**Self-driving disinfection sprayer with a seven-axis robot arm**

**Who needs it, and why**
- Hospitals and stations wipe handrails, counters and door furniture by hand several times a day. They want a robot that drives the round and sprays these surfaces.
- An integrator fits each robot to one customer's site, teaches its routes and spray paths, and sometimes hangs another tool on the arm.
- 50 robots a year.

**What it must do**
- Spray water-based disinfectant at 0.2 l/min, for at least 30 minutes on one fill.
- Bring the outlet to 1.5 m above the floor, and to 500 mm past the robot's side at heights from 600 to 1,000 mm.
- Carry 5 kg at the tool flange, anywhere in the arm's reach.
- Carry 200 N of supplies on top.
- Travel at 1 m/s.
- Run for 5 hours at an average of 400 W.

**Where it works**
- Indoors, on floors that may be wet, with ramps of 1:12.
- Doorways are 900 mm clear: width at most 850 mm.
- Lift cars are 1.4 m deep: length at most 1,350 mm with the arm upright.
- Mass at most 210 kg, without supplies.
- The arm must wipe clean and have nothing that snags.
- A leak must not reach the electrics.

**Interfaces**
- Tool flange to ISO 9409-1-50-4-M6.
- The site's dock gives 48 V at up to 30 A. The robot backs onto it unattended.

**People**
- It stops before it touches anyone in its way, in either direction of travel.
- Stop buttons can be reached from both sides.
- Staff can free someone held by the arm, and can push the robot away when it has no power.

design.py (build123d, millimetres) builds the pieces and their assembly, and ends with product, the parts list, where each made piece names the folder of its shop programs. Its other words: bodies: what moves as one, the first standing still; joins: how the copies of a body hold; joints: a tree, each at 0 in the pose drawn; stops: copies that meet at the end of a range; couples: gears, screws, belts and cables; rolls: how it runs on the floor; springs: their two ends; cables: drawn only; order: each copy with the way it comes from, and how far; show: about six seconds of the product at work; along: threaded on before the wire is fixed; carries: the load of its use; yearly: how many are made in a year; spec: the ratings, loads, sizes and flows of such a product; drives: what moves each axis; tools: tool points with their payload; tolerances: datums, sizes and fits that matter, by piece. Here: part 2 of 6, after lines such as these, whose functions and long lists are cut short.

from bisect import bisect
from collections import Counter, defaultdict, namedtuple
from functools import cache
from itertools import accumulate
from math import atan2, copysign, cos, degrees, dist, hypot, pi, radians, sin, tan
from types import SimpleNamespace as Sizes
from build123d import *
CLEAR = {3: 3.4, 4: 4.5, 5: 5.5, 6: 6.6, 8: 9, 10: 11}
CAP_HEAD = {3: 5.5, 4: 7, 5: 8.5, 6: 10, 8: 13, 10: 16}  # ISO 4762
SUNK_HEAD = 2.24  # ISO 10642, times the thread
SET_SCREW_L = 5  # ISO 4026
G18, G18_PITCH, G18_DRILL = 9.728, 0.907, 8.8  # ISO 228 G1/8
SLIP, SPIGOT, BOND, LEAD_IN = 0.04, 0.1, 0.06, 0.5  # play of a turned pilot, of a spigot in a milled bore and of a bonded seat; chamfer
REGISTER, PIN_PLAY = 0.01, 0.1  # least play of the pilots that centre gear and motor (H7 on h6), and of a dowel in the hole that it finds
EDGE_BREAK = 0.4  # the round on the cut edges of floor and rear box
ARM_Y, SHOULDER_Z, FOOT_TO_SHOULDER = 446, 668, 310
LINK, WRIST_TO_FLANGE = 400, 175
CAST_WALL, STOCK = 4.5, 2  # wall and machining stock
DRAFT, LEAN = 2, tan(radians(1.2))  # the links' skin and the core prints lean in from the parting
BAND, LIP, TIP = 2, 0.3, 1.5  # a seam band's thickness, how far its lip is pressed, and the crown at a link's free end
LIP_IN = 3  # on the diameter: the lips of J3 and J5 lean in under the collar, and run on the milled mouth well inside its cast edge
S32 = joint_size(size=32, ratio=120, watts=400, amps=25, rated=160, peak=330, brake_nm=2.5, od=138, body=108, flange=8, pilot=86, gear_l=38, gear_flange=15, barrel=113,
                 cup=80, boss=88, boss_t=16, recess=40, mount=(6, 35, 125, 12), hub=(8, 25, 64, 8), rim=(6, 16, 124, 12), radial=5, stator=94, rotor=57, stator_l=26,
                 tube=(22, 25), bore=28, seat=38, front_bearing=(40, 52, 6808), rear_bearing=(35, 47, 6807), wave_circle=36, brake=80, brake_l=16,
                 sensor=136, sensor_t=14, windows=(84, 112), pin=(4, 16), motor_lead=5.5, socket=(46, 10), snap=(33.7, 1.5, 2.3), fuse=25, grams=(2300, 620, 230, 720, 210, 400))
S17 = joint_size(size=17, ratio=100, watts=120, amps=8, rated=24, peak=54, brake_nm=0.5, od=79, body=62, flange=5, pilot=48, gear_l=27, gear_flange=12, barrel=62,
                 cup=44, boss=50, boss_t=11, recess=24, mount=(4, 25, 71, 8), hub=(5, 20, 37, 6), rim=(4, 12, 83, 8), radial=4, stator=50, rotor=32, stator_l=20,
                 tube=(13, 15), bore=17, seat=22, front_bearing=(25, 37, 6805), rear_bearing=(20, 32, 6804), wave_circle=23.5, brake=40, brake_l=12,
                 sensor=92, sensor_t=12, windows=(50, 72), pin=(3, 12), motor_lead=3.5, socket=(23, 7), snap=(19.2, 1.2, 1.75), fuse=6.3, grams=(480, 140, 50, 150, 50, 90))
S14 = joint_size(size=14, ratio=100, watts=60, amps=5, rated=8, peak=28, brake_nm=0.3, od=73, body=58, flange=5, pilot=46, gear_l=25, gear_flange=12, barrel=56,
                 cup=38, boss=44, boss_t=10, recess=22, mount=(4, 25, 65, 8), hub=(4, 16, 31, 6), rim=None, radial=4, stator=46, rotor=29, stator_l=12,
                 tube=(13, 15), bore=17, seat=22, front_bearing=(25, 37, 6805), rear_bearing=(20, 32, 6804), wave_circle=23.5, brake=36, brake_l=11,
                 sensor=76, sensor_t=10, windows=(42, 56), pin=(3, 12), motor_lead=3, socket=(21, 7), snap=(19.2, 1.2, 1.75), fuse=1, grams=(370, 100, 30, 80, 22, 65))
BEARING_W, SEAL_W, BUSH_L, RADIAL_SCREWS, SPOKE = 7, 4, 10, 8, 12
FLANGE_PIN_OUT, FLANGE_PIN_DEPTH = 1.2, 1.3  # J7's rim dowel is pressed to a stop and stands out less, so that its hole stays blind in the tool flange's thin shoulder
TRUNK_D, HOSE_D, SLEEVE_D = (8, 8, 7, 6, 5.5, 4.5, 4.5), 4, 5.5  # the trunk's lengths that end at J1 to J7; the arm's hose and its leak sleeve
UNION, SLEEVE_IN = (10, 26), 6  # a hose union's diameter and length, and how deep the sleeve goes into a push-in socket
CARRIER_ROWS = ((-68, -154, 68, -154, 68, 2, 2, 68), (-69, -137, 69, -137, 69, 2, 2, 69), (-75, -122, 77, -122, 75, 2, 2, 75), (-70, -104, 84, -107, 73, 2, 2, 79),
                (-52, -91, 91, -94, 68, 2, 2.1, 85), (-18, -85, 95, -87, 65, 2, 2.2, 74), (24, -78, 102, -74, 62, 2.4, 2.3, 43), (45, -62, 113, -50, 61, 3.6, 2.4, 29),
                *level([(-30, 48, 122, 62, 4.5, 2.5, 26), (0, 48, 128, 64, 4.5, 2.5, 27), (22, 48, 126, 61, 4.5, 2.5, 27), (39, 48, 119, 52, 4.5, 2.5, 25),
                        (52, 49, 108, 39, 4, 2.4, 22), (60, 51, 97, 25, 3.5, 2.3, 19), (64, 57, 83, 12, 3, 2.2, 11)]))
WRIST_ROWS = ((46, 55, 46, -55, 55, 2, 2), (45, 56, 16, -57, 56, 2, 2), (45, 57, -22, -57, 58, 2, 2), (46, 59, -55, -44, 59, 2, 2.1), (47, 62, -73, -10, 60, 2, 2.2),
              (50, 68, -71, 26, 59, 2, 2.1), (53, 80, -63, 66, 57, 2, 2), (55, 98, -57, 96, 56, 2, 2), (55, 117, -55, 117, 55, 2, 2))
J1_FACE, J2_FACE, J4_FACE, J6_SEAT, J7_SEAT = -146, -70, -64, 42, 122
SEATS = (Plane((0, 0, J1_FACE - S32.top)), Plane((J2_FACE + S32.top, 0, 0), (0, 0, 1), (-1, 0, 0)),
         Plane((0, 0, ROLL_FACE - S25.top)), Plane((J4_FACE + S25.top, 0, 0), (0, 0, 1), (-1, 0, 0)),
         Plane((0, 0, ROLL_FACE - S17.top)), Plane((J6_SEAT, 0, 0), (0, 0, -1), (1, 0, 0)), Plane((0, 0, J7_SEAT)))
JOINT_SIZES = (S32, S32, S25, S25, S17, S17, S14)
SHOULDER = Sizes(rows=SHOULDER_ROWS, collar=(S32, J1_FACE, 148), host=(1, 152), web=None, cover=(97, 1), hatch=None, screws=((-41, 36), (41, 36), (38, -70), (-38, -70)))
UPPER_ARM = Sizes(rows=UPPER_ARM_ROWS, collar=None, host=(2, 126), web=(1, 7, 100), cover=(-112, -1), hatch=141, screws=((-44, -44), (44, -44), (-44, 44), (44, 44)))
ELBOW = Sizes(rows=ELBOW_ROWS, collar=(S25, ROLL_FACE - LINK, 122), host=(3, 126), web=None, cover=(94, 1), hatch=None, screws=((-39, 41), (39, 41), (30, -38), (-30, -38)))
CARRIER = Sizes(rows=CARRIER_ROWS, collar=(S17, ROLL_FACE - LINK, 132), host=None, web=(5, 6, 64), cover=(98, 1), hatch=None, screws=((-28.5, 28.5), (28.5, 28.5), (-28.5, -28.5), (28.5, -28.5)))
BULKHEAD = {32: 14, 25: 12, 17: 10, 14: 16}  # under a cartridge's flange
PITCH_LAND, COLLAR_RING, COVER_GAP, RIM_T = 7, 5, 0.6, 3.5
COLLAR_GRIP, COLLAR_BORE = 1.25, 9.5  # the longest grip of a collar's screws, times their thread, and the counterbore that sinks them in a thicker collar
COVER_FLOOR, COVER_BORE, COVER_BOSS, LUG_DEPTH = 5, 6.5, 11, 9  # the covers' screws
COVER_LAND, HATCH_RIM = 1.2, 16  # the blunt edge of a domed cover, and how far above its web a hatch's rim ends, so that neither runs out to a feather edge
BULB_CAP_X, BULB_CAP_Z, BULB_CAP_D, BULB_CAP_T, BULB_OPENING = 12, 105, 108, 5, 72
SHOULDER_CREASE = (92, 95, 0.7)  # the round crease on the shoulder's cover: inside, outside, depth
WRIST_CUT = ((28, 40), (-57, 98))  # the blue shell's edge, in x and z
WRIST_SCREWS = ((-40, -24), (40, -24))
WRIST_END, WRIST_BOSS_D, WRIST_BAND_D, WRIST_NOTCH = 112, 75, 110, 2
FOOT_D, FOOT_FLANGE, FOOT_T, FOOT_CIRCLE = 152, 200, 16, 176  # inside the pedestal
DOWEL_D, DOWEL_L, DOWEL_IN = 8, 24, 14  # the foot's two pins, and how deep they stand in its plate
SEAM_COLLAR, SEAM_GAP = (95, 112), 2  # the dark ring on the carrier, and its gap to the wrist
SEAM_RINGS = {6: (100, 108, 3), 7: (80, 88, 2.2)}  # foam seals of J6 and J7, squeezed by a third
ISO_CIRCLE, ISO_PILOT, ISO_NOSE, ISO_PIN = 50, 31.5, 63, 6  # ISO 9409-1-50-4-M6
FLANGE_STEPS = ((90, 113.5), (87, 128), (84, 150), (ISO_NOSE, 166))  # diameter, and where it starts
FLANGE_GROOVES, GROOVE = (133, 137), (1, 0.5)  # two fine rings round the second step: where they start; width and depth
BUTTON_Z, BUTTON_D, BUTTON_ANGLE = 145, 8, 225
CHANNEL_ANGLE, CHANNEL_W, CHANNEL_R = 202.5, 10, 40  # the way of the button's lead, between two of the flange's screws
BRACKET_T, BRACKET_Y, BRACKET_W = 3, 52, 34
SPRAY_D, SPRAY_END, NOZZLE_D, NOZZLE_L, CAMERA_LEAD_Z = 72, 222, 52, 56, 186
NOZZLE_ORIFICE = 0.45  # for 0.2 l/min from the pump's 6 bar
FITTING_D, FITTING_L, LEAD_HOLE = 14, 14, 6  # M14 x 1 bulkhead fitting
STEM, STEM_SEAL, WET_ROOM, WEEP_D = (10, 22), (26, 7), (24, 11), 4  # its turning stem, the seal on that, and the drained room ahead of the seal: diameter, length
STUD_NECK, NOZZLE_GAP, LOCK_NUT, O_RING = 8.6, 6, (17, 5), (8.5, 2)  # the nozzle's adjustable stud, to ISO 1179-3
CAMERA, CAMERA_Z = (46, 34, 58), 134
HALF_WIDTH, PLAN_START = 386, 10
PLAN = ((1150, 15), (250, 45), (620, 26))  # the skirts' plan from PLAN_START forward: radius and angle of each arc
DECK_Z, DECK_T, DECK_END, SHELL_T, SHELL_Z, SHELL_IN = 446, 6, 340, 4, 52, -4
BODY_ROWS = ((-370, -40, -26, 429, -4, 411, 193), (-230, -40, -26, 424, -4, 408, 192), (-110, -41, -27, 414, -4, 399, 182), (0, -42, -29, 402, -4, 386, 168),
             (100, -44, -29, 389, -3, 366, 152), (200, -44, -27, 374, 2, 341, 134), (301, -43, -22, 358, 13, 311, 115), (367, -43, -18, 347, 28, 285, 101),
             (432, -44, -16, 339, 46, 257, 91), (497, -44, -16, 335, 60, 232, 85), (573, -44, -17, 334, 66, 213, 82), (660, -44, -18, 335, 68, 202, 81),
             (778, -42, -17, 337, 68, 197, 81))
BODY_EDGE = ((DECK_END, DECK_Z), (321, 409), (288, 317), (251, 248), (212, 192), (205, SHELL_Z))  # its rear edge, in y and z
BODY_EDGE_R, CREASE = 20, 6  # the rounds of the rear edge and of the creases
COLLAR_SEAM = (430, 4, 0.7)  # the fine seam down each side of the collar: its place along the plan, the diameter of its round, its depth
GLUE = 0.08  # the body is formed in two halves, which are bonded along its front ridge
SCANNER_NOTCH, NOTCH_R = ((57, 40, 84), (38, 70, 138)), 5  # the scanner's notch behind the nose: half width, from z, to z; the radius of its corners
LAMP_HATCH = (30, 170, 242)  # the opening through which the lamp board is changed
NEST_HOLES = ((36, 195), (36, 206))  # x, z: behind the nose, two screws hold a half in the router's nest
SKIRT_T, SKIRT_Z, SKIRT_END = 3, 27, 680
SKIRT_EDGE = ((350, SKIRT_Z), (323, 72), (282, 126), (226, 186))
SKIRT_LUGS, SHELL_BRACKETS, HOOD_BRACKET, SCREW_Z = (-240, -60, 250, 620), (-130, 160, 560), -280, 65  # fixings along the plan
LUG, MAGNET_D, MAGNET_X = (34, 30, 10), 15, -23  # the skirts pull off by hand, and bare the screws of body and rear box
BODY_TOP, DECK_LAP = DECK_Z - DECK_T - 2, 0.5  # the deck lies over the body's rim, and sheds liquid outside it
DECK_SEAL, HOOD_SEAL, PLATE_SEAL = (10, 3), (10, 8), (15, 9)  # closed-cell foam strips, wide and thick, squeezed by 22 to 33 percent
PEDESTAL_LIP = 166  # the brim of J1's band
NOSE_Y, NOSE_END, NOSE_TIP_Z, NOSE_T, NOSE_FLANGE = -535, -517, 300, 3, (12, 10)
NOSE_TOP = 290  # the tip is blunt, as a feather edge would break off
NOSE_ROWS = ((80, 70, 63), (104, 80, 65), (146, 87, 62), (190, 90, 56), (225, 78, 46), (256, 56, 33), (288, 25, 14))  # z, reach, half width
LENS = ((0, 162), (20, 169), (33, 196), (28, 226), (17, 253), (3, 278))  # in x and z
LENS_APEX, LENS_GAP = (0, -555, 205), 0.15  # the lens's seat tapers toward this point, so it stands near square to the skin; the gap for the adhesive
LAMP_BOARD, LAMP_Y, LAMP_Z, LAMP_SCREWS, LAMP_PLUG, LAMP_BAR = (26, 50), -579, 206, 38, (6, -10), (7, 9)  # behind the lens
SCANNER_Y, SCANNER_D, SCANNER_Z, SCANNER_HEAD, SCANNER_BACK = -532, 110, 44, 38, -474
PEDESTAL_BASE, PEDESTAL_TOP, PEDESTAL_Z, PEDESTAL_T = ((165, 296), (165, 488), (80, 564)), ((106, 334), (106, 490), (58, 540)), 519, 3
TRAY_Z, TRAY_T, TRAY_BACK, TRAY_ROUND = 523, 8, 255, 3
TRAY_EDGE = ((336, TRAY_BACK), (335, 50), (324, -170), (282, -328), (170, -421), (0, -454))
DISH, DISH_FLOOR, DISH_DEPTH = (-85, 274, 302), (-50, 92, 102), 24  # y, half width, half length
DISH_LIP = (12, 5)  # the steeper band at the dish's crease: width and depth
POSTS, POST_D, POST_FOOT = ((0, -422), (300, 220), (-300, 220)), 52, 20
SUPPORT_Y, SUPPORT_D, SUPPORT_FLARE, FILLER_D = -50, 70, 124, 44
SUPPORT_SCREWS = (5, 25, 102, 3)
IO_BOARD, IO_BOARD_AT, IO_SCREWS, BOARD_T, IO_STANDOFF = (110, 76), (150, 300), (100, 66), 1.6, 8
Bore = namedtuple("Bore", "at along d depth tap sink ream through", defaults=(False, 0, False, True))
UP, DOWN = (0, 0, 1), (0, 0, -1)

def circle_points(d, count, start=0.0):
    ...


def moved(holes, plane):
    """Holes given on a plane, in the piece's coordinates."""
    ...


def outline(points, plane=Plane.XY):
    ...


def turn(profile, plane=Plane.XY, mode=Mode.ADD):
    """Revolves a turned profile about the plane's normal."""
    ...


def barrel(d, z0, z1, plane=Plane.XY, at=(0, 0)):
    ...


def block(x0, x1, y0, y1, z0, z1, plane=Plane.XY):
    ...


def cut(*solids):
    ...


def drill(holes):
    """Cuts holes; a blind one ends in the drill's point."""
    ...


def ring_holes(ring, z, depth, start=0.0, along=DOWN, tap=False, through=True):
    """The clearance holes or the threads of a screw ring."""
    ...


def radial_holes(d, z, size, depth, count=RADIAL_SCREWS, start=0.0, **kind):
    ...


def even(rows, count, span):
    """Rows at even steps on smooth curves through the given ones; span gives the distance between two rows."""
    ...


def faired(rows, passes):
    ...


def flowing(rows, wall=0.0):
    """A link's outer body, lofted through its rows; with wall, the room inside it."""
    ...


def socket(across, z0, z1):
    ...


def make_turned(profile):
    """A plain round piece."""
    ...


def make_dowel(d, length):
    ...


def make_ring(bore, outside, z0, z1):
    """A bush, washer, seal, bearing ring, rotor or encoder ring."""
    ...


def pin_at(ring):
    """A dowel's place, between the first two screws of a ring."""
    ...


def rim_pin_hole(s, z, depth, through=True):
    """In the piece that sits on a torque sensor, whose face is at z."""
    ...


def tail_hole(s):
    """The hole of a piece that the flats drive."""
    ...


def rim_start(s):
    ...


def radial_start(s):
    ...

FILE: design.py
def make_cable_bush(bore):
    """It lines the torque sensor's mouth, where cable and hose bend away. z = 0 is the face under its collar."""
    return make_turned([(bore, -4), (bore + 2, -4, 0.3), (bore + 2, 0), (bore + 6, 0), (bore + 6, 1), (bore, 1, 0.6)])


def make_motor_ring(s):
    """It sits on the input shaft's flats, and is bonded flush with the shaft's end."""
    with BuildPart() as part:
        add(barrel(s.brake - 4, s.tail_z, s.tail_z + 4))
        cut(tail_hole(s))
    return part.part


def make_output_ring(s):
    """It is bonded flush with the output tube's end."""
    return make_ring(s.tube[1], s.brake - 4, s.encoder_z - 5, s.encoder_z - 1)


def make_inner_ring(bore, outside):
    with BuildPart() as part:
        land = bore + 0.32 * (outside - bore)
        turn([(bore, 0, 0.3), (land, 0), (land, BEARING_W), (bore, BEARING_W, 0.3)])
    return part.part


def make_outer_ring(bore, outside):
    """With the balls and shields."""
    with BuildPart() as part:
        race, rim = bore + 0.32 * (outside - bore) + 0.04, outside - 0.32 * (outside - bore)
        turn([(rim, 0), (outside, 0, 0.3), (outside, BEARING_W, 0.3), (rim, BEARING_W), (rim, BEARING_W - 0.3), (race, BEARING_W - 0.3), (race, 0.3), (rim, 0.3)])
    return part.part


# ---------------------------------------------------------------- The links: sand castings in the T6 temper, machined at their joints
def mouth(s):
    """How far a link's mouth stands above its cartridge's seat."""
    return s.out - 2


def output_plane(k):
    """The output face of joint k, in the link that is screwed to it."""
    return SEATS[k].offset(JOINT_SIZES[k].top)


def cover_plane(link):
    x, side = link.cover
    return Plane((x, 0, 0), (0, 0, -side), (side, 0, 0))


def cover_seat(link):
    """The plane on which the cover's bosses bear, and the screws' places on it."""
    plane = output_plane(link.web[0]).offset(link.web[1]) if link.web else cover_plane(link)
    return plane, [tuple(plane.to_local_coords(Vector(plane.origin.X, y, z)))[:2] for y, z in link.screws]


def cover_room(link, gap=0.0):
    """What the cover takes of the link."""
    return barrel(link.hatch - 2 * gap, 0, 60, cover_seat(link)[0]) if link.hatch else block(-300, 300, -100, 100, 0, 60, cover_plane(link))


def link_pads(link):
    """What the casting has outside its flowing skin."""
    pads = []
    if link.web:
        s = JOINT_SIZES[link.web[0]]
        pads += [barrel(s.sensor + 10, -s.sensor_t + 4, 2, output_plane(link.web[0]))] * (link is not CARRIER)
    if link is UPPER_ARM:
        pads.append(barrel(BULB_CAP_D + 2, BULB_CAP_Z, BULB_CAP_Z + 24, at=(BULB_CAP_X, 0)))
    return pads


def link_seats(link):
    """The metal that stands in the link's room: collar, bulkhead, web and the cover's lugs."""
    seats = []
    if link.collar:
        s, z, land = link.collar
        seats.append(barrel(land + 40, z - 30, z + COLLAR_RING))
    if link.host:
        k, outside = link.host
        s, seat = JOINT_SIZES[k], SEATS[k]
        seats += [barrel((outside if link is SHOULDER else s.od) + 8, -BULKHEAD[s.size], STOCK, seat), barrel(outside + (8 if k % 2 else 70), -4, STOCK, seat),
                  barrel(outside + 30, mouth(s) - PITCH_LAND - 2, mouth(s) + 20, seat).cut(barrel(mouth_bore(link), 0, mouth(s) + 20, seat))]
    if link.web:
        k, thick, _ = link.web
        s, face = JOINT_SIZES[k], output_plane(k)
        seats.append(block(-80, 52, -80, 80, -8, thick + STOCK, face) if link is CARRIER else barrel(s.sensor + 26, -s.sensor_t - 4, thick + STOCK, face))
    else:
        plane, spots = cover_seat(link)
        for x, y in spots:
            arm = Plane(plane.from_local_coords((x, y, 0)), plane.from_local_coords((x, y, 0)) - plane.origin, plane.z_dir)
            seats.append(barrel(COVER_BOSS, -LUG_DEPTH, STOCK + 2, arm).fuse(block(0, 45, -COVER_BOSS / 2, COVER_BOSS / 2, -LUG_DEPTH, STOCK + 2, arm)))
    if link is UPPER_ARM:
        seats.append(barrel(BULB_CAP_D + 12, BULB_CAP_Z - 14, BULB_CAP_Z + 6, at=(BULB_CAP_X, 0)))
    return seats


def blunt_rim(link):
    """The cover's opening, square to its rim, so that the wall doesn't run out to a feather edge."""
    plane = cover_plane(link)
    opening = section(flowing(link.rows, CAST_WALL), plane.offset(-RIM_T), mode=Mode.PRIVATE).face()
    opening = scale(opening, 0.98, about=opening.bounding_box().center(), mode=Mode.PRIVATE).face()
    return Solid.extrude(opening, plane.z_dir * (RIM_T + 2 * STOCK))


def link_room(link):
    room = flowing(link.rows, CAST_WALL)
    if not link.hatch:
        room = room.fuse(blunt_rim(link))
    for seat in link_seats(link):
        room = room.cut(seat)
    return room


def mouth_bore(link):
    k, outside = link.host
    return max(JOINT_SIZES[k].od + 3, outside - 14)


def cored_openings(link):
    """The ways that the core leaves into the link's room."""
    if link is CARRIER:
        return [barrel(S17.sensor + 5, -60, -8, output_plane(5))]
    top = mouth(JOINT_SIZES[link.host[0]])
    openings = [barrel(mouth_bore(link), top - PITCH_LAND - 3, top + 20, SEATS[link.host[0]])]
    if link is UPPER_ARM:
        openings += [barrel(BULB_OPENING, BULB_CAP_Z - 1, BULB_CAP_Z + 12, at=(BULB_CAP_X, 0)), barrel(BULB_CAP_D + 2, BULB_CAP_Z - 20, BULB_CAP_Z, at=(BULB_CAP_X, 0))]
    return openings


def collar_heads(s, land):
    """The circle on which the heads of a collar's screws lie."""
    return min(land, s.sensor + 2 * COLLAR_GRIP * s.radial)


def collar_counterbores(s, z, land):
    deep = (land - collar_heads(s, land)) / 2
    return radial_holes(land, z - s.sensor_t / 2, COLLAR_BORE, deep, start=radial_start(s), through=False) if deep else []


def collar_holes(s, z, land):
    heads = collar_heads(s, land)
    return radial_holes(heads, z - s.sensor_t / 2, CLEAR[s.radial], (heads - s.sensor) / 2 + 0.5, start=radial_start(s), sink=SUNK_HEAD * s.radial + 0.4)


def seat_threads(s, depth=None):
    """The threads of a cartridge's screws, and the hole for its dowel."""
    return [*ring_holes(s.mount, 0, depth or BULKHEAD[s.size], tap=True), Bore((*pin_at(s.mount), 0), DOWN, s.pin[0] + PIN_PLAY, 6, through=False)]


def head_circle(s):
    """The spot face under the screws of a web."""
    return s.rim[2] + CAP_HEAD[s.rim[0]] + 3


def web_holes(link):
    k, thick, _ = link.web
    return ring_holes(JOINT_SIZES[k].rim, thick, thick, rim_start(JOINT_SIZES[k]))


def cover_threads(link):
    plane, spots = cover_seat(link)
    return moved([Bore((x, y, 0), DOWN, 3, link.web[1] if link.web else LUG_DEPTH, True) for x, y in spots], plane)


def plug_holes(link):
    """Where a small screw plug closes the casting's front."""
    return {id(SHOULDER): [Bore((20, -82, 2), (0, 1, 0), 4, 14, True)], id(UPPER_ARM): [Bore((-34, -65, 225), (3 / 7, 6 / 7, -2 / 7), 4, 11, True)]}.get(id(link), [])


def machine_seat(s, seat):
    """The spot face and the pilot bore that take a cartridge."""
    turn([(0, -BULKHEAD[s.size] - 1), (s.body, -BULKHEAD[s.size] - 1), (s.body, 0, LEAD_IN), (s.od + 1, 0), (s.od + 1, STOCK + 1), (0, STOCK + 1)], seat, Mode.SUBTRACT)
    drill(moved(seat_threads(s), seat))


def make_link(link):
    with BuildPart() as part:
        add(flowing(link.rows))
        for pad in link_pads(link):
            add(pad)
        cut(link_room(link))
        cut(cover_room(link), *cored_openings(link))
        if link.collar:
            s, z, land = link.collar
            low = z - s.sensor_t - 1
            turn([(0, low - 20), (land + 30, low - 20), (land + 30, z), (land, z), (land, low, LEAD_IN), (s.sensor, low, LEAD_IN), (s.sensor, z),
                  (s.sensor - 16, z), (s.sensor - 16, z + COLLAR_RING + 1), (0, z + COLLAR_RING + 1)], mode=Mode.SUBTRACT)
            drill([*collar_counterbores(s, z, land), *collar_holes(s, z, land), rim_pin_hole(s, z, COLLAR_RING)])
        if link.host:
            k, outside = link.host
            s, seat = JOINT_SIZES[k], SEATS[k]
            cut(barrel(outside + 20, mouth(s), mouth(s) + 20, seat))
            if k % 2:
                cut(barrel(outside + 10, mouth(s) - PITCH_LAND, mouth(s) + 1, seat).cut(barrel(outside - 2 * BAND, 0, mouth(s) + 2, seat)))
            machine_seat(s, seat)
        if link.web:
            k, thick, opening = link.web
            s, face = JOINT_SIZES[k], output_plane(k)
            heads, low = head_circle(s), -8.5 if link is CARRIER else -s.sensor_t - 1
            turn([(0, low), (s.sensor, low), (s.sensor, 0), (opening, 0), (opening, thick), (heads, thick), (heads, thick + 20), (0, thick + 20)], face, Mode.SUBTRACT)
            drill(moved([*web_holes(link), rim_pin_hole(s, 0, thick)], face))
        drill(cover_threads(link) + plug_holes(link))
    return part.part


def cover_outline(link):
    """What lies within a cover's edge. That of a domed cover stands square on the link's rim."""
    if link.hatch:
        return cover_room(link, COVER_GAP)
    plane = cover_plane(link)
    edge = section(flowing(link.rows), plane.offset(COVER_LAND), mode=Mode.PRIVATE).face()
    return Solid.extrude(edge.moved(Pos(plane.z_dir * -COVER_LAND)), plane.z_dir * 60)


def make_link_cover(link):
    plane, spots = cover_seat(link)
    bosses, within = [barrel(COVER_BOSS - 1, -10, 150, plane, p) for p in spots], cover_outline(link)
    with BuildPart() as part:
        add(flowing(link.rows))
        cut(flowing(link.rows, CAST_WALL - 1.5).cut(*bosses))
        add(within, mode=Mode.INTERSECT)
        if link.hatch:
            cut(barrel(link.hatch, 0, HATCH_RIM, plane).cut(*bosses))
        if link is SHOULDER:
            cut((plane * make_ring(*SHOULDER_CREASE[:2], 0, 60)).cut(flowing(link.rows).moved(Pos(-SHOULDER_CREASE[2], 0, 0))))
        if link.web and not link.hatch:
            add([barrel(COVER_BOSS - 1, 0, cover_plane(link).to_local_coords(plane.origin).Z * -1, plane, p) for p in spots])
        cut(*[barrel(COVER_BORE, COVER_FLOOR, 60, plane, p).fuse(barrel(CLEAR[3], -1, COVER_FLOOR, plane, p)) for p in spots])
    return part.part


def make_cover_cord(rows, seat, k):
    """Soft cord that fills a screw's bore from the head up, and is cut flush with the skin.
    Silicone sealant holds it in, as it does the spray body's cords; it is not drawn."""
    plane, spots = seat
    with BuildPart() as part:
        add(barrel(COVER_BORE, COVER_FLOOR + 3, 150, plane, spots[k]))
        add(flowing(rows), mode=Mode.INTERSECT)
    return part.part


def make_seam_band(k):
    """The dark rubber band over joint k's seam. Its lip runs on the torque sensor's rim at a pitch joint, and on the link's mouth at a roll joint.
    J1's also has a brim, which sheds liquid onto the pedestal."""
    s, link = JOINT_SIZES[k], (SHOULDER, SHOULDER, ELBOW, ELBOW, CARRIER)[k]
    with BuildPart() as part:
        if k % 2:
            d, lip, z0, z1 = link.host[1] - 2 * BAND, s.sensor - SPIGOT - 2 * LIP, mouth(s) - PITCH_LAND, s.out + 2
            turn([(d, z0), (d + 2 * BAND, z0, 0.6), (d + 2 * BAND, z1, 0.6), (lip, z1), (lip, z1 - 1), (d, z1 - 1)], SEATS[k])
        else:
            _, z1, d = link.collar
            z0, lip = z1 - s.sensor_t - 1, z1 - s.top + mouth(s) - LIP
            roof = PEDESTAL_Z - SHOULDER_Z - LIP
            top = [(d + 2 * BAND, z1, 0.6)] if k else [(d + 2 * BAND, z1 - 1.5), (PEDESTAL_LIP, roof), (PEDESTAL_LIP, roof + 1), (d + 2 * BAND, z1)]
            tip = [(d - LIP_IN, lip), (d - LIP_IN + 1, lip)] if k else [(d + BAND, z0), (d + BAND, lip), (d + BAND + 1, lip)]
            turn([(d, z0), *tip, (d + 2 * BAND, z0), *top, (d, z1)])
    return part.part


def make_seam_collar():
    """It is bedded on the carrier's curved face, and gives J6's seal a flat one."""
    with BuildPart() as part:
        turn([(SEAM_COLLAR[0], SEAM_GAP), (SEAM_COLLAR[1], SEAM_GAP), (SEAM_COLLAR[1], 16), (SEAM_COLLAR[0], 16)], SEATS[5])
        cut(flowing(CARRIER_ROWS).moved(Pos(-2 * GLUE, 0, 0)))
    return part.part


def make_seam_ring(joint):
    bore, outside, thick = SEAM_RINGS[joint]
    return make_ring(bore, outside, 0, thick)


def make_bulb_cap():
    z = BULB_CAP_Z
    with BuildPart() as part:
        turn([(0, z - BULB_CAP_T), (BULB_CAP_D, z - BULB_CAP_T, 2.5), (BULB_CAP_D, z), (0, z)], Plane((BULB_CAP_X, 0, 0)))
        cut(barrel(BULB_OPENING, z - 2.5, z, at=(BULB_CAP_X, 0)))
        add(make_ring(BULB_OPENING - 7, BULB_OPENING - 2, z - 2.5, z + 2).moved(Pos(BULB_CAP_X, 0, 0)))
    return part.part


def wrist_edge(x, y):
    """The height of the shell's slanted edge, which has draft."""
    (x0, z0), (x1, z1) = WRIST_CUT
    return z0 + (z1 - z0) * (x - x0) / (x1 - x0) - 1.2 * LEAN * abs(y)


def wrist_window(gap=0.0):
    """What the blue shell takes of the wrist, less a gap along its slanted edge."""
    x0, z0 = WRIST_CUT[0]
    rings = [[(x0, y, -90), (x0, y, wrist_edge(x0, y) - gap), (-100, y, wrist_edge(-100, y) - gap), (-100, y, -90)] for y in (-80, 0, 80)]
    return Solid.make_loft([Wire.make_polygon(ring) for ring in rings], True).fuse(block(-20, x0, -80, 80, 0, z0 + WRIST_NOTCH - gap))


def wrist_room():
    return flowing(WRIST_ROWS, CAST_WALL).cut(barrel(130, -14, 20, SEATS[5])).cut(barrel(130, -BULKHEAD[14], 10, SEATS[6])).fuse(barrel(S14.body + 2, S14.rear - 1, -BULKHEAD[14], SEATS[6]))


def wrist_threads():
    return [Bore((J6_SEAT, y, z), (-1, 0, 0), 3, J6_SEAT - WRIST_CUT[0][0], True) for y, z in WRIST_SCREWS]


WRIST_SEATS = ((S17, SEATS[5], 15), (S14, SEATS[6], 17))  # with the depth of the pilot bore


def wrist_seat_threads(s, seat, deep):
    return moved(seat_threads(s, deep - 1), seat)


def make_wrist():
    """It houses J6 across and J7 along the tool."""
    with BuildPart() as part:
        add(flowing(WRIST_ROWS))
        cut(barrel(WRIST_BAND_D + 10, WRIST_END, J7_SEAT))
        add(barrel(WRIST_BOSS_D, WRIST_END, J7_SEAT))
        cut(wrist_room())
        cut(wrist_window(), barrel(WRIST_BAND_D + 3, 0, 10, SEATS[5]))
        for s, seat, deep in WRIST_SEATS:
            turn([(0, -deep), (s.body, -deep), (s.body, -LEAD_IN), (s.body + 2 * LEAD_IN, 0), (0, 0)], seat, Mode.SUBTRACT)
            drill(wrist_seat_threads(s, seat, deep))
        drill(wrist_threads())
    return part.part


def wrist_shell_seat():
    """The plane on which the shell's bosses bear, and the screws' places on it."""
    return Plane((WRIST_CUT[0][0], 0, 0), (0, 0, 1), (-1, 0, 0)), [(z, y) for y, z in WRIST_SCREWS]


def make_wrist_shell():
    plane, spots = wrist_shell_seat()
    with BuildPart() as part:
        add(flowing(WRIST_ROWS))
        cut(flowing(WRIST_ROWS, CAST_WALL - 1.5).cut(*[barrel(COVER_BOSS - 1, -10, 150, plane, p) for p in spots]))
        add(wrist_window(2 * COVER_GAP), mode=Mode.INTERSECT)
        cut(*[barrel(COVER_BORE, COVER_FLOOR, 150, plane, p).fuse(barrel(CLEAR[3], -1, COVER_FLOOR, plane, p)) for p in spots])
    return part.part


def foot_profile():
    """In the shoulder's frame; J1's cartridge hangs in it."""
    seat, base, c = SEATS[0].origin.Z, -FOOT_TO_SHOULDER, LEAD_IN
    wall = FOOT_D - 12
    return [(wall, base), (FOOT_FLANGE, base, 1), (FOOT_FLANGE, base + FOOT_T), (FOOT_D, base + FOOT_T), (FOOT_D, seat + mouth(S32), c), (wall, seat + mouth(S32), c),
            (wall, seat), (S32.body, seat, c), (S32.body, seat - BULKHEAD[32]), (wall, seat - BULKHEAD[32])]


FOOT_SCREWS = (10, 35, FOOT_CIRCLE, 4)


def foot_holes():
    dowels = [Bore((x, y, -FOOT_TO_SHOULDER), UP, DOWEL_D + PIN_PLAY, FOOT_T, ream=True) for x, y in circle_points(FOOT_CIRCLE, 2)]
    return ring_holes(FOOT_SCREWS, -FOOT_TO_SHOULDER, FOOT_T, 45, UP) + dowels + moved(seat_threads(S32), SEATS[0])


def make_diamond_pin():
    """Its head only keeps the foot from turning about the round dowel, and leaves the two holes' distance free. Its shank is p6, and is pressed in."""
    long, land = DOWEL_L, 2.2
    with BuildPart() as part:
        add(make_dowel(DOWEL_D, long))
        add(barrel(DOWEL_D + 0.02, 2, DOWEL_IN))
        for side in (1, -1):
            flanks = [(land / 2, -DOWEL_D / 2), (DOWEL_D / 3, 0), (land / 2, DOWEL_D / 2), (DOWEL_D, DOWEL_D / 2), (DOWEL_D, -DOWEL_D / 2)]
            extrude(outline([(side * x, y) for x, y in flanks], Plane.XY.offset(DOWEL_IN)), long, dir=UP, mode=Mode.SUBTRACT)
    return part.part


def make_foot():
    with BuildPart() as part:
        turn(foot_profile())
        drill(foot_holes())
    return part.part


# ---------------------------------------------------------------- Sheet metal
def rounded_path(points, radius):
    """The middle line of a bent sheet, as (start, heading, steps); a step is a length, or (radius, angle to the left)."""
    ways = [atan2(b[1] - a[1], b[0] - a[0]) for a, b in zip(points, points[1:])]
    turns = [(b - a + pi) % (2 * pi) - pi for a, b in zip(ways, ways[1:])]
    backs = [0, *(radius * tan(abs(t) / 2) for t in turns), 0]
    steps = []
    for k, (a, b) in enumerate(zip(points, points[1:])):
        steps += [dist(a, b) - backs[k] - backs[k + 1], *([(radius, degrees(turns[k]))] if k < len(turns) else [])]
    return points[0], degrees(ways[0]), steps


def walk(path):
    """Each step of a path with the point and heading at its start, and last of all its end."""
    (x, y), heading, steps = path
    for step in (*steps, None):
        yield (x, y), heading, step
        h = radians(heading)
        if isinstance(step, tuple):
            r, e = copysign(step[0], step[1]), h + radians(step[1])
            x, y, heading = x + r * (sin(e) - sin(h)), y - r * (cos(e) - cos(h)), heading + step[1]
        elif step:
            x, y = x + step * cos(h), y + step * sin(h)


def bent_section(path, thick, plane):
    stops = list(walk(path))
    with BuildSketch(plane) as sketch:
        with BuildLine():
            rails = [[Vector(p) + Vector(-sin(radians(h)), cos(radians(h))) * side * thick / 2 for p, h, _ in stops] for side in (1, -1)]
            for rail in rails:
                for a, b, (_, h, step) in zip(rail, rail[1:], stops):
                    TangentArc(a, b, tangent=(cos(radians(h)), sin(radians(h)))) if isinstance(step, tuple) else Line(a, b)
            Line(rails[0][0], rails[1][0])
            Line(rails[0][-1], rails[1][-1])
        make_face()
    return sketch.sketch


Bent = namedtuple("Bent", "path thick plane")


def bent(points, thick, radius, plane):
    return Bent(rounded_path(points, radius + thick / 2), thick, plane)


def fold(sheet, half_length):
    extrude(bent_section(*sheet), half_length, both=True)


def trim(points, plane):
    """Keeps what lies within an outline, seen along the plane's normal."""
    extrude(outline(points, plane), 700, both=True, mode=Mode.INTERSECT)


def windows(spots, plane, radius=15):
    with BuildSketch(plane) as sketch:
        for u, v, w, h in spots:
            with Locations((u, v)):
                RectangleRounded(w, h, radius)
    extrude(sketch.sketch, 700, both=True, mode=Mode.SUBTRACT)


def break_edges(part, thick):
    """Rounds the edges where a sheet's two sides meet its cut faces."""
    sides = [f for f in part.faces() if f.area > 0.7 * thick * sum(e.length for e in f.edges())]
    fillet([e for e, count in Counter(e for f in sides for e in f.edges()).items() if count == 1], EDGE_BREAK)


def mirrored(points):
    """An outline from its +x half."""
    return [*points, *[(-x, y) for x, y in points[::-1] if x]]


def both_sides(points):
    return [(side * x, y) for x, y in points for side in (1, -1)]


def corners(w, h):
    return [(i * w / 2, j * h / 2) for i in (-1, 1) for j in (-1, 1)]


# ---------------------------------------------------------------- The spray head, in the wrist's frame
TOOL_SCREWS = (6, 20, ISO_CIRCLE, 4)
TOOL_PIN = (0, -ISO_CIRCLE / 2)
J7_FACE = J7_SEAT + S14.top
SPRAY_Z = WRIST_TO_FLANGE + BRACKET_T
FITTING_Z, NOZZLE_MIDDLE = SPRAY_END - FITTING_L, (NOZZLE_L + NOZZLE_GAP) / 2
WET_Z, STEM_Z = FITTING_Z - WET_ROOM[1], FITTING_Z - STEM[1]


def tool_flange_profile():
    """It bears on the torque sensor's rim, and stands clear of its hub and spokes."""
    (d0, z0), (d1, z1), (d2, z2), (d3, z3), c = *FLANGE_STEPS, LEAD_IN
    return [(S14.sensor + 2, z0, c), (d0, z0, 1), (d0, z1, 1), (d1, z1), (d1, z2, 1), (d2, z2), (d2, z3, 1), (d3, z3), (d3, WRIST_TO_FLANGE, c), (ISO_PILOT, WRIST_TO_FLANGE, c),
            (ISO_PILOT, J7_FACE + 4.5), (40, J7_FACE + 4.5), (40, J7_FACE + 1.5), (S14.windows[1] + 2, J7_FACE + 1.5), (S14.windows[1] + 2, J7_FACE), (S14.sensor, J7_FACE),
            (S14.sensor, J7_FACE - 10, c), (S14.sensor + 2, J7_FACE - 10)]


def button_seat():
    return Plane((*circle_points(FLANGE_STEPS[1][0], 1, BUTTON_ANGLE)[0], BUTTON_Z), z_dir=(*circle_points(2, 1, BUTTON_ANGLE)[0], 0))


def channel_ends():
    """The middles of the channel's round ends."""
    return [circle_points(d - CHANNEL_W, 1, CHANNEL_ANGLE)[0] for d in (S14.windows[1], 2 * CHANNEL_R)]


def tool_flange_holes():
    return [*ring_holes(TOOL_SCREWS, WRIST_TO_FLANGE, WRIST_TO_FLANGE - J7_FACE, 45, tap=True), Bore((*TOOL_PIN, WRIST_TO_FLANGE), DOWN, ISO_PIN, WRIST_TO_FLANGE - J7_FACE, ream=True),
            rim_pin_hole(S14, J7_FACE, FLANGE_PIN_DEPTH, False), *collar_holes(S14, J7_FACE, FLANGE_STEPS[2][0]), *moved([Bore((0, 0, 0), DOWN, BUTTON_D, 6, True)], button_seat())]


def make_tool_flange():
    """The button's lead is bonded into a channel that passes round the torque sensor's rim, so it meets nothing that stands still."""
    d, (inner, outer) = FLANGE_STEPS[1][0], channel_ends()
    with BuildPart() as part:
        turn(tool_flange_profile())
        cut(*[make_ring(d - 2 * GROOVE[1], d + 1, z, z + GROOVE[0]) for z in FLANGE_GROOVES])
        with BuildSketch(Plane.XY.offset(FLANGE_STEPS[0][1])):
            SlotCenterPoint((Vector(inner) + Vector(outer)) / 2, outer, CHANNEL_W)
        extrude(amount=J7_FACE + 1.5 - FLANGE_STEPS[0][1], mode=Mode.SUBTRACT)
        drill(tool_flange_holes())
    return part.part


def make_guide_button():
    with BuildPart() as part:
        turn([(0, -4.5), (BUTTON_D, -4.5), (BUTTON_D, 0), (BUTTON_D + 4, 0), (BUTTON_D + 4, 2.5, 1), (0, 2.5)])
    return part.part


CAMERA_BRACKET = bent([(-45, WRIST_TO_FLANGE + BRACKET_T / 2), (BRACKET_Y + BRACKET_T / 2, WRIST_TO_FLANGE + BRACKET_T / 2), (BRACKET_Y + BRACKET_T / 2, CAMERA_Z + 4)], BRACKET_T, 3, Plane.YZ)
CAMERA_SCREWS = [Bore((x, BRACKET_Y, CAMERA_Z + 13), (0, 1, 0), CLEAR[4], BRACKET_T) for x in (-9, 9)]


def make_camera_bracket():
    with BuildPart() as part:
        fold(CAMERA_BRACKET, 45)
        with BuildSketch():
            Circle(40)
            with Locations((0, 40)):
                Rectangle(BRACKET_W, 40)
        extrude(amount=200, mode=Mode.INTERSECT)
        drill([Bore((0, 0, SPRAY_Z), DOWN, ISO_PILOT + 0.5, BRACKET_T), Bore((*TOOL_PIN, SPRAY_Z), DOWN, ISO_PIN + 0.5, BRACKET_T),
               *ring_holes(TOOL_SCREWS, SPRAY_Z, BRACKET_T, 45), *CAMERA_SCREWS])
    return part.part


def spray_body_profile():
    """A shaft seal parts its bore: the wrist's side stays dry, and what the fitting leaks runs out through two weep holes."""
    c, pilot, dry, wet = LEAD_IN, WRIST_TO_FLANGE - 5, STEM_SEAL[0], WET_ROOM[0]
    return [(dry, pilot, c), (ISO_PILOT - SLIP, pilot, c), (ISO_PILOT - SLIP, SPRAY_Z), (SPRAY_D, SPRAY_Z, c), (SPRAY_D, SPRAY_END, 3), (0, SPRAY_END), (0, FITTING_Z),
            (wet, FITTING_Z), (wet, WET_Z), (dry, WET_Z)]


def spray_body_holes():
    deep = SPRAY_END - SPRAY_Z
    return [Bore((0, 0, SPRAY_END), DOWN, FITTING_D, FITTING_L, True), *ring_holes(TOOL_SCREWS, SPRAY_END, deep, 45),
            Bore((*TOOL_PIN, SPRAY_Z), UP, ISO_PIN + 0.1, 7, through=False), Bore((0, SPRAY_D / 2, CAMERA_LEAD_Z), (0, -1, 0), LEAD_HOLE, SPRAY_D / 2 - 12),
            *radial_holes(SPRAY_D, WET_Z + 3, WEEP_D, SPRAY_D / 2 - 11, 2, 90)]


def spray_body_counterbores():
    return [(x, y, CAP_HEAD[6] + 1, SPRAY_END - SPRAY_Z - 8) for x, y in circle_points(ISO_CIRCLE, 4, 45)]


def make_spray_body():
    with BuildPart() as part:
        turn(spray_body_profile())
        drill(spray_body_holes())
        cut(*[barrel(d, SPRAY_END - deep, SPRAY_END, at=(x, y)) for x, y, d, deep in spray_body_counterbores()])
    return part.part


def make_spray_body_cord():
    """It stands on a screw's head; z = 0 is the spray body's end."""
    _, _, d, deep = spray_body_counterbores()[0]
    return make_turned([(0, TOOL_SCREWS[0] - deep), (d, TOOL_SCREWS[0] - deep), (d, 0), (0, 0)])


def make_nozzle():
    """It sprays square to the tool, toward the camera's side. z = 0 is its seat."""
    outlet = Plane((0, 0, NOZZLE_MIDDLE), (1, 0, 0), (0, 1, 0))
    with BuildPart() as part:
        add(barrel(NOZZLE_D, NOZZLE_GAP, NOZZLE_L))
        fillet([e for e in part.edges().filter_by(GeomType.CIRCLE) if abs(e.radius - NOZZLE_D / 2) < 0.1], 9)
        turn([(0, 0), (20, 0), (20, NOZZLE_D / 2 + 1), (13, NOZZLE_D / 2 + 6), (0, NOZZLE_D / 2 + 6)], outlet)
        turn([(0, -2), (4, -2), (4, NOZZLE_D / 2), (NOZZLE_ORIFICE, NOZZLE_D / 2 + 2), (NOZZLE_ORIFICE, NOZZLE_D / 2 + 3), (5, NOZZLE_D / 2 + 6), (0, NOZZLE_D / 2 + 6)],
             outlet, Mode.SUBTRACT)
        cut(barrel(4, 0, NOZZLE_MIDDLE + 3), barrel(G18, 0, NOZZLE_GAP + 10), barrel(20, -NOZZLE_D / 2, -NOZZLE_D / 2 + 8, Plane.YZ, (0, NOZZLE_MIDDLE)))
    return part.part


def make_nozzle_stud():
    """It is backed out by up to a turn to aim the spray; the O-ring seals on its neck, and the lock nut holds the aim."""
    return make_turned([(4, -8), (G18, -8), (G18, -1), (STUD_NECK, -1), (STUD_NECK, 1.5), (G18, 1.5), (G18, NOZZLE_GAP + 10), (4, NOZZLE_GAP + 10)])


def make_nozzle_nut():
    """Its recess squeezes the O-ring by a quarter."""
    with BuildPart() as part:
        with BuildSketch():
            RegularPolygon(LOCK_NUT[0] / 2, 6, major_radius=False)
            Circle(G18 / 2, mode=Mode.SUBTRACT)
        extrude(amount=LOCK_NUT[1])
        cut(barrel(STUD_NECK + 2.6 * O_RING[1], 0, 0.75 * O_RING[1]))
    return part.part


def make_o_ring(bore, cord):
    with BuildPart() as part:
        Torus((bore + cord) / 2, cord / 2)
    return part.part


def make_nozzle_cap():
    """The cap of the nozzle's anti-drip valve."""
    with BuildPart() as part:
        turn([(0, 0), (20, 0), (20, 7, 1), (0, 7)])
        socket(8, 3, 7)
    return part.part

def make_hose_fitting():
    """It runs right through the spray body and takes the nozzle, so that no disinfectant meets aluminium.
    Its stem turns on a sealed ball bearing, so J7 does not twist the hose, and has two push-in sockets, one behind the other, for the hose and for its leak sleeve."""
    stem, long = STEM
    with BuildPart() as part:
        turn([(3, 9 - FITTING_L), (G18, 9 - FITTING_L), (G18, -FITTING_L), (FITTING_D, -FITTING_L), (FITTING_D, 0), (stem, 0), (stem, long, LEAD_IN), (SLEEVE_D, long),
              (SLEEVE_D, long - SLEEVE_IN), (HOSE_D, long - SLEEVE_IN), (HOSE_D, long - 14), (3, long - 14)])
        with BuildSketch():
            RegularPolygon(8, 6, major_radius=False)
            Circle(4, mode=Mode.SUBTRACT)
        extrude(amount=5)
    return part.part


def make_stem_seal():
    """Its lip is 0.4 smaller than the stem."""
    return make_ring(STEM[0] - 0.4, STEM_SEAL[0], -STEM_SEAL[1], 0)


def make_lead_grommet():
    return make_turned([(3, -8), (LEAD_HOLE + 0.5, -8, 0.5), (LEAD_HOLE + 0.5, 0), (9, 0), (9, 1.5, 0.5), (3, 1.5)])


def camera_threads():
    return [h._replace(at=(h.at[0], BRACKET_Y + BRACKET_T, h.at[2]), d=4, depth=7, tap=True) for h in CAMERA_SCREWS]


CAMERA_Y = BRACKET_Y + BRACKET_T + CAMERA[1] / 2


def make_camera():
    with BuildPart() as part:
        with BuildSketch(Plane.XY.offset(CAMERA_Z)):
            with Locations((0, CAMERA_Y)):
                RectangleRounded(*CAMERA[:2], 10)
        extrude(amount=CAMERA[2])
        drill(camera_threads())
    return part.part


def make_camera_face():
    with BuildPart() as part:
        with BuildSketch(Plane.XY.offset(CAMERA_Z + CAMERA[2])):
            with Locations((0, CAMERA_Y)):
                RectangleRounded(CAMERA[0] - 3, CAMERA[1] - 3, 8.5)
        extrude(amount=1.5)
        add(barrel(16, CAMERA_Z + CAMERA[2], CAMERA_Z + CAMERA[2] + 3, at=(0, CAMERA_Y)))
    return part.part


# ---------------------------------------------------------------- The body, its skirts, nose and deck
def plan_path(out=0.0, back=400.0, end=780.0):
    """The left side's plan from `back` to the distance `end` along it, moved out by `out`."""
    steps, left = [back - PLAN_START], end
    for r, angle in PLAN:
        steps += [(r + out, -min(angle, degrees(left / r)))] * (left > 0)
        left -= r * radians(angle)
    return (HALF_WIDTH + out, back), -90, steps


def station(s, out=0.0, z=0.0):
    """The place at the distance s along the plan: x points outward, z up."""
    (x, y), heading, _ = list(walk(plan_path(out, end=s)))[-1] if s > 0 else ((HALF_WIDTH + out, PLAN_START - s), -90, None)
    return Plane((x, y, z), (-sin(radians(heading)), cos(radians(heading)), 0), UP)


def plan_sketch(out, back, z):
    """The whole plan, moved out by `out` and cut off square at y = back."""
    stops = list(walk(plan_path(out, back)))
    with BuildSketch(Plane.XY.offset(z)) as sketch:
        with BuildLine():
            for (a, h, step), (b, _, _) in zip(stops, stops[1:]):
                TangentArc(a, b, tangent=(cos(radians(h)), sin(radians(h)))) if isinstance(step, tuple) else Line(a, b)
            Polyline(stops[-1][0], (stops[-1][0][0], back), stops[0][0])
        make_face()
        split(bisect_by=Plane.YZ)
        mirror(about=Plane.YZ)
    return sketch.sketch


def body_profile(row, out, run_out):
    """Control points down the body's side at one row, moved out by `out`: collar, shoulder, flank and the band behind the skirt, with a round at each crease."""
    _, deck, collar, collar_z, crease, crease_z, skirt_z = row
    top, a, b, c = Vector(deck, DECK_Z), Vector(collar, collar_z), Vector(crease, crease_z), Vector(SHELL_IN, skirt_z)
    bow = lambda p, q, share: (p + q) / 2 + Vector(p.Y - q.Y, q.X - p.X) * share
    line = [top + (top - a) * (run_out / (DECK_Z - collar_z)), a, bow(a, b, 0.16), b, bow(b, c, 0.0016 * (crease - SHELL_IN)), c, Vector(SHELL_IN, SHELL_Z - run_out)]
    ways = [(q - p).normalized() for p, q in zip(line, line[1:])]
    normals = [Vector(-w.Y, w.X) for w in ways]
    mitred = [p + (m + n) * (out / (1 + m.dot(n))) for p, m, n in zip(line, normals[:1] + normals, normals + normals[-1:])]
    rounds = [(line[k] - ways[k - 1] * CREASE + normals[k - 1] * out, mitred[k], line[k] + ways[k] * CREASE + normals[k] * out, mitred[k + 1]) for k in (1, 3, 5)]
    return [mitred[0], *(p for four in rounds for p in four)]


@cache
def body_rows():
    return faired(even(BODY_ROWS, 47, lambda a, b: b[0] - a[0]), 2)[::2]


def body_loft(out, inner=None, run_out=8):
    """The left side as a solid: from its skin moved out by `out` to the skin moved by `inner`, or else to well inside."""
    def side(p):
        return [Edge.make_line(*p[:2]), *(Edge.make_bezier(*p[k:k + 3]) for k in range(1, 10, 2)), Edge.make_line(*p[-2:])]

    sections = []
    for row in body_rows():
        at = station(row[0])
        p = [at.from_local_coords((v.X, 0, v.Y)) for v in body_profile(row, out, run_out)]
        q = [at.from_local_coords((v.X, 0, v.Y)) for v in body_profile(row, inner, run_out)][::-1] if inner else [at.from_local_coords((-90, 0, v.Z)) for v in (p[-1], p[0])]
        back = side(q) if inner else [Edge.make_line(*q)]
        sections.append(Wire([*side(p), Edge.make_line(p[-1], q[0]), *back, Edge.make_line(q[-1], p[0])]))
    return Solid.make_loft(sections)


def screw_at(s, out, z, d, depth, **kind):
    at = station(s, out, z)
    return Bore(tuple(at.origin), tuple(-at.x_dir), d, depth, **kind)


def body_holes():
    screws = [screw_at(s, SHELL_IN, SCREW_Z, CLEAR[4], SHELL_T + 1, sink=SUNK_HEAD * 4 + 0.2) for s in SHELL_BRACKETS]
    return [*screws, *[Bore((x, LAMP_Y - 1, z), (0, 1, 0), CLEAR[4], 2 * SHELL_T) for x, z in NEST_HOLES]]


def collar_seam(d, out=0.0):
    """A rod along the collar's seam, moved out by `out`. The seam is formed, so it stands as a bead on the inside."""
    at, round_d, deep = COLLAR_SEAM
    row = min(body_rows(), key=lambda r: abs(r[0] - at))
    top, foot = [station(row[0]).from_local_coords((p.X, 0, p.Y)) for p in body_profile(row, out + round_d / 2 - deep, 0)[:2]]
    return barrel(d, 0, (foot - top).length, Plane(top, z_dir=foot - top))


@cache
def make_body_left():
    with BuildPart() as part:
        add(body_loft(0, -SHELL_T))
        add(collar_seam(COLLAR_SEAM[1], -SHELL_T))
        cut(collar_seam(COLLAR_SEAM[1]))
        with BuildSketch(Plane.YZ.offset(GLUE)) as side:
            add(outline([*BODY_EDGE, (-700, SHELL_Z), (-700, DECK_Z)]))
            fillet(side.vertices().sort_by_distance(BODY_EDGE[-2])[0], BODY_EDGE_R)
        extrude(amount=400, dir=(1, 0, 0), mode=Mode.INTERSECT)
        split(bisect_by=Plane.XY.offset(BODY_TOP), keep=Keep.BOTTOM)
        windows([(0, (z0 + z1) / 2, 2 * half, z1 - z0) for half, z0, z1 in (*SCANNER_NOTCH, LAMP_HATCH)], Plane.XZ, NOTCH_R)
        drill(body_holes())
    return part.part


def make_body_right():
    with BuildPart() as part:
        add(mirror(make_body_left(), Plane.YZ, mode=Mode.PRIVATE))
    return part.part


def skirt_sheet(side):
    return Bent(plan_path(-SKIRT_T / 2, SKIRT_EDGE[0][0] + 5, SKIRT_END), SKIRT_T, Plane((0, 0, 0), (side, 0, 0), (0, 0, side)))


def make_skirt(side):
    top = [(station(r[0]).origin.Y, r[6] - 1.5) for r in body_rows() if -200 < r[0] < 540]
    with BuildPart() as part:
        fold(skirt_sheet(side), 250)
        with BuildSketch(Plane.YZ):
            with BuildLine():
                Spline(*SKIRT_EDGE)
                TangentArc(top[0], SKIRT_EDGE[-1], tangent=(1, 0.05))
                Spline(*top)
                Polyline(top[-1], (-520, BODY_ROWS[-1][6] - 3), (-520, SKIRT_Z), SKIRT_EDGE[0])
            make_face()
        extrude(amount=400, both=True, mode=Mode.INTERSECT)
    return part.part


def make_skirt_lug():
    with BuildPart() as part:
        add(block(-LUG[0], 0, -LUG[1] / 2, LUG[1] / 2, -LUG[2], 0))
        fillet(part.edges().filter_by(Axis.Z).group_by(Axis.X)[0], 6)
        cut(barrel(MAGNET_D + 0.2, -LUG[2], 0, at=(MAGNET_X, 0)))
    return part.part


def make_magnet():
    return make_turned([(0, 0), (MAGNET_D, 0, 0.2), (MAGNET_D, LUG[2], 0.2), (0, LUG[2])])


def nose_loft(wall):
    rows = NOSE_ROWS if not wall else ((NOSE_ROWS[0][0] - 2, *NOSE_ROWS[0][1:]), *NOSE_ROWS[1:-1], (NOSE_ROWS[-1][0] - 2, *NOSE_ROWS[-1][1:]))
    return Solid.make_loft([Wire([Edge.make_ellipse(reach - 1.2 * wall, half - wall, Plane((0, NOSE_Y, z), (0, 1, 0), UP))]) for z, reach, half in rows])


def lens_drop(grow=0.0):
    """A drop, seen from the front, and open at its tip."""
    half = [(x + grow * (x > 0), NOSE_Y - 20, z + grow * (2 * (k == len(LENS) - 1) - (k < 2))) for k, (x, z) in enumerate(LENS)]
    return Edge.make_spline([*[(-x, y, z) for x, y, z in half[:0:-1]], *half])


def closed(edge):
    return Wire([edge, Edge.make_line(edge @ 1, edge @ 0)])


def lens_cone(grow=0.0):
    """The taper that runs in from the drop's edge on the nose's skin."""
    drop, skin, apex = lens_drop(grow), nose_loft(0), Vector(LENS_APEX)
    rays = [min((p for p, _ in skin.find_intersection_points(Axis(drop @ (k / 40), (0, -1, 0)))), key=lambda p: p.Y) - apex for k in range(41)]
    middle = (rays[0].normalized() + rays[-1].normalized() + rays[20].normalized() * 2).normalized()
    return Solid.make_loft([closed(Edge.make_spline([apex + ray * (90 / ray.dot(middle)) for ray in rays])), Vertex(apex)], True)


@cache
def behind_nose():
    """The body's front, and the film of adhesive on it."""
    half = body_loft(0.02).intersect(block(0, 90, -700, -400, 60, 320)).solid()
    return half, half.mirror(Plane.YZ), block(-90, 90, NOSE_END, -400, 60, 320)


def make_nose():
    """It is glued to the body by a flange inside its rim, and two bars across it carry the lamp board"""
    (wide, thick), room, light = NOSE_FLANGE, nose_loft(NOSE_T), Solid.extrude(Face(closed(lens_drop(LENS_GAP))), (0, -120, 0))
    for body in behind_nose():
        room = room.cut(body.moved(Pos(0, -thick, 0)).cut(light))
    scanner_room = block(-47, 47, SCANNER_Y, SCANNER_BACK, 0, SCANNER_Z + SCANNER_HEAD + 1)
    with BuildPart() as part:
        add(nose_loft(0))
        loft([part.faces().sort_by(Axis.Z)[-1], Vertex(0, NOSE_Y, NOSE_TIP_Z)], ruled=True)
        split(bisect_by=Plane.XY.offset(NOSE_TOP), keep=Keep.BOTTOM)
        for tool in (room, nose_loft(wide), scanner_room, *behind_nose(), lens_cone(LENS_GAP)):
            cut(tool)
        (high, deep), back = LAMP_BAR, LAMP_Y - BOARD_T
        for x, z in lamp_screws():
            add(block(-70, 70, back - deep, back, z - high / 2, z + high / 2) & nose_loft(NOSE_T / 2))
            cut(barrel(2.3, -back, deep - back, Plane.XZ, (x, z)))
    return part.part


def lamp_screws():
    return [(0, LAMP_Z + side * LAMP_SCREWS / 2) for side in (-1, 1)]


def make_lens():
    with BuildPart() as part:
        add(nose_loft(0))
        add(lens_cone(), mode=Mode.INTERSECT)
        cut(nose_loft(NOSE_T))
    return part.part


def make_tapping_screw():
    return make_turned([(0, -9.5), (0.6, -9.5), (2.9, -7.2), (2.9, 0), (5.5, 0), (5.5, 2.4, 1), (0, 2.4)])


def make_set_screw(d):
    with BuildPart() as part:
        turn([(0, -SET_SCREW_L), (d, -SET_SCREW_L, 0.1 * d), (d, 0), (0, 0)])
        socket(d / 2, -2, 0)
    return part.part


def make_board(size, holes, d):
    with BuildPart() as part:
        with BuildSketch():
            RectangleRounded(*size, 3)
            with Locations(*holes):
                Circle(d / 2, mode=Mode.SUBTRACT)
        extrude(amount=BOARD_T)
    return part.part


def make_lamp_board():
    return make_board(LAMP_BOARD, [(0, z - LAMP_Z) for _, z in lamp_screws()], 3.2)


def make_io_board():
    return make_board(IO_BOARD, corners(*IO_SCREWS), 3.2)


def rim_sketch(out, back, z):
    """The outline of the body's rim, moved out by `out` and cut off square at y = back."""
    edge = [tuple(station(s, out + deck + (collar - deck) * (DECK_Z - BODY_TOP) / (DECK_Z - collar_z)).origin)[:2] for s, deck, collar, collar_z, *_ in body_rows()]
    with BuildSketch(Plane.XY.offset(z)) as sketch:
        with BuildLine():
            Spline(*edge)
            Polyline(edge[-1], (edge[-1][0], edge[0][1]), edge[0])
        make_face()
        with Locations((0, back)):
            Rectangle(HALF_WIDTH, 1000, align=(Align.MIN, Align.MAX), mode=Mode.INTERSECT)
        mirror(about=Plane.YZ)
    return sketch.sketch


def make_deck_seal():
    """A strip that is stuck under the deck's edge, and lies on the body's rim."""
    (wide, thick), z = DECK_SEAL, DECK_Z - DECK_T
    with BuildPart() as part:
        extrude(rim_sketch(0, DECK_END - 5, z), thick, dir=DOWN)
        extrude(rim_sketch(-wide, DECK_END, z), thick, dir=DOWN, mode=Mode.SUBTRACT)
    return part.part


def make_rear_seal(size, length):
    """A length of the dam under the deck's rear edge: one lies on each side of the hood, and a thicker one on the plate between them."""
    with BuildPart() as part:
        Box(length, *size, align=(Align.CENTER, Align.MAX, Align.MAX))
    return part.part


def make_deck():
    with BuildPart() as part:
        extrude(rim_sketch(DECK_LAP, DECK_END, DECK_Z - DECK_T), DECK_T, dir=UP)
        cut(block(-PEDESTAL_BASE[0][0] - 1, PEDESTAL_BASE[0][0] + 1, PEDESTAL_BASE[0][1] - 1, 400, 0, 500))
        cut(*[barrel(POST_FOOT + 3, 0, 500, at=p) for p in POSTS], barrel(SUPPORT_D - 8, 0, 500, at=(0, SUPPORT_Y)))
        cut(*[barrel(8, 0, 500, at=(x, y + SUPPORT_Y)) for x, y in circle_points(*SUPPORT_SCREWS[2:], 90)])
    return part.part


def tray_outline(z):
    with BuildSketch(Plane.XY.offset(z)) as sketch:
        with BuildLine():
            Spline(*mirrored(TRAY_EDGE))
            Line(TRAY_EDGE[0], (-TRAY_EDGE[0][0], TRAY_BACK))
        make_face()
        fillet(sketch.vertices(), 14)
    return sketch.sketch


def dish(under=False):
    """The dish's hollow, or what lies within its underside."""
    (y, wide, long), (band, drop), top, out = DISH, DISH_LIP, TRAY_Z - TRAY_T * under, 2.3 * under
    rings = (((y, wide + out, long + out), top), ((y, wide - band + out, long - band + out), top - drop), (DISH_FLOOR, top - DISH_DEPTH))
    return Solid.make_loft([Wire([Edge.make_ellipse(long, wide, Plane((0, y, z), (0, 1, 0), UP))]) for (y, wide, long), z in rings], True)
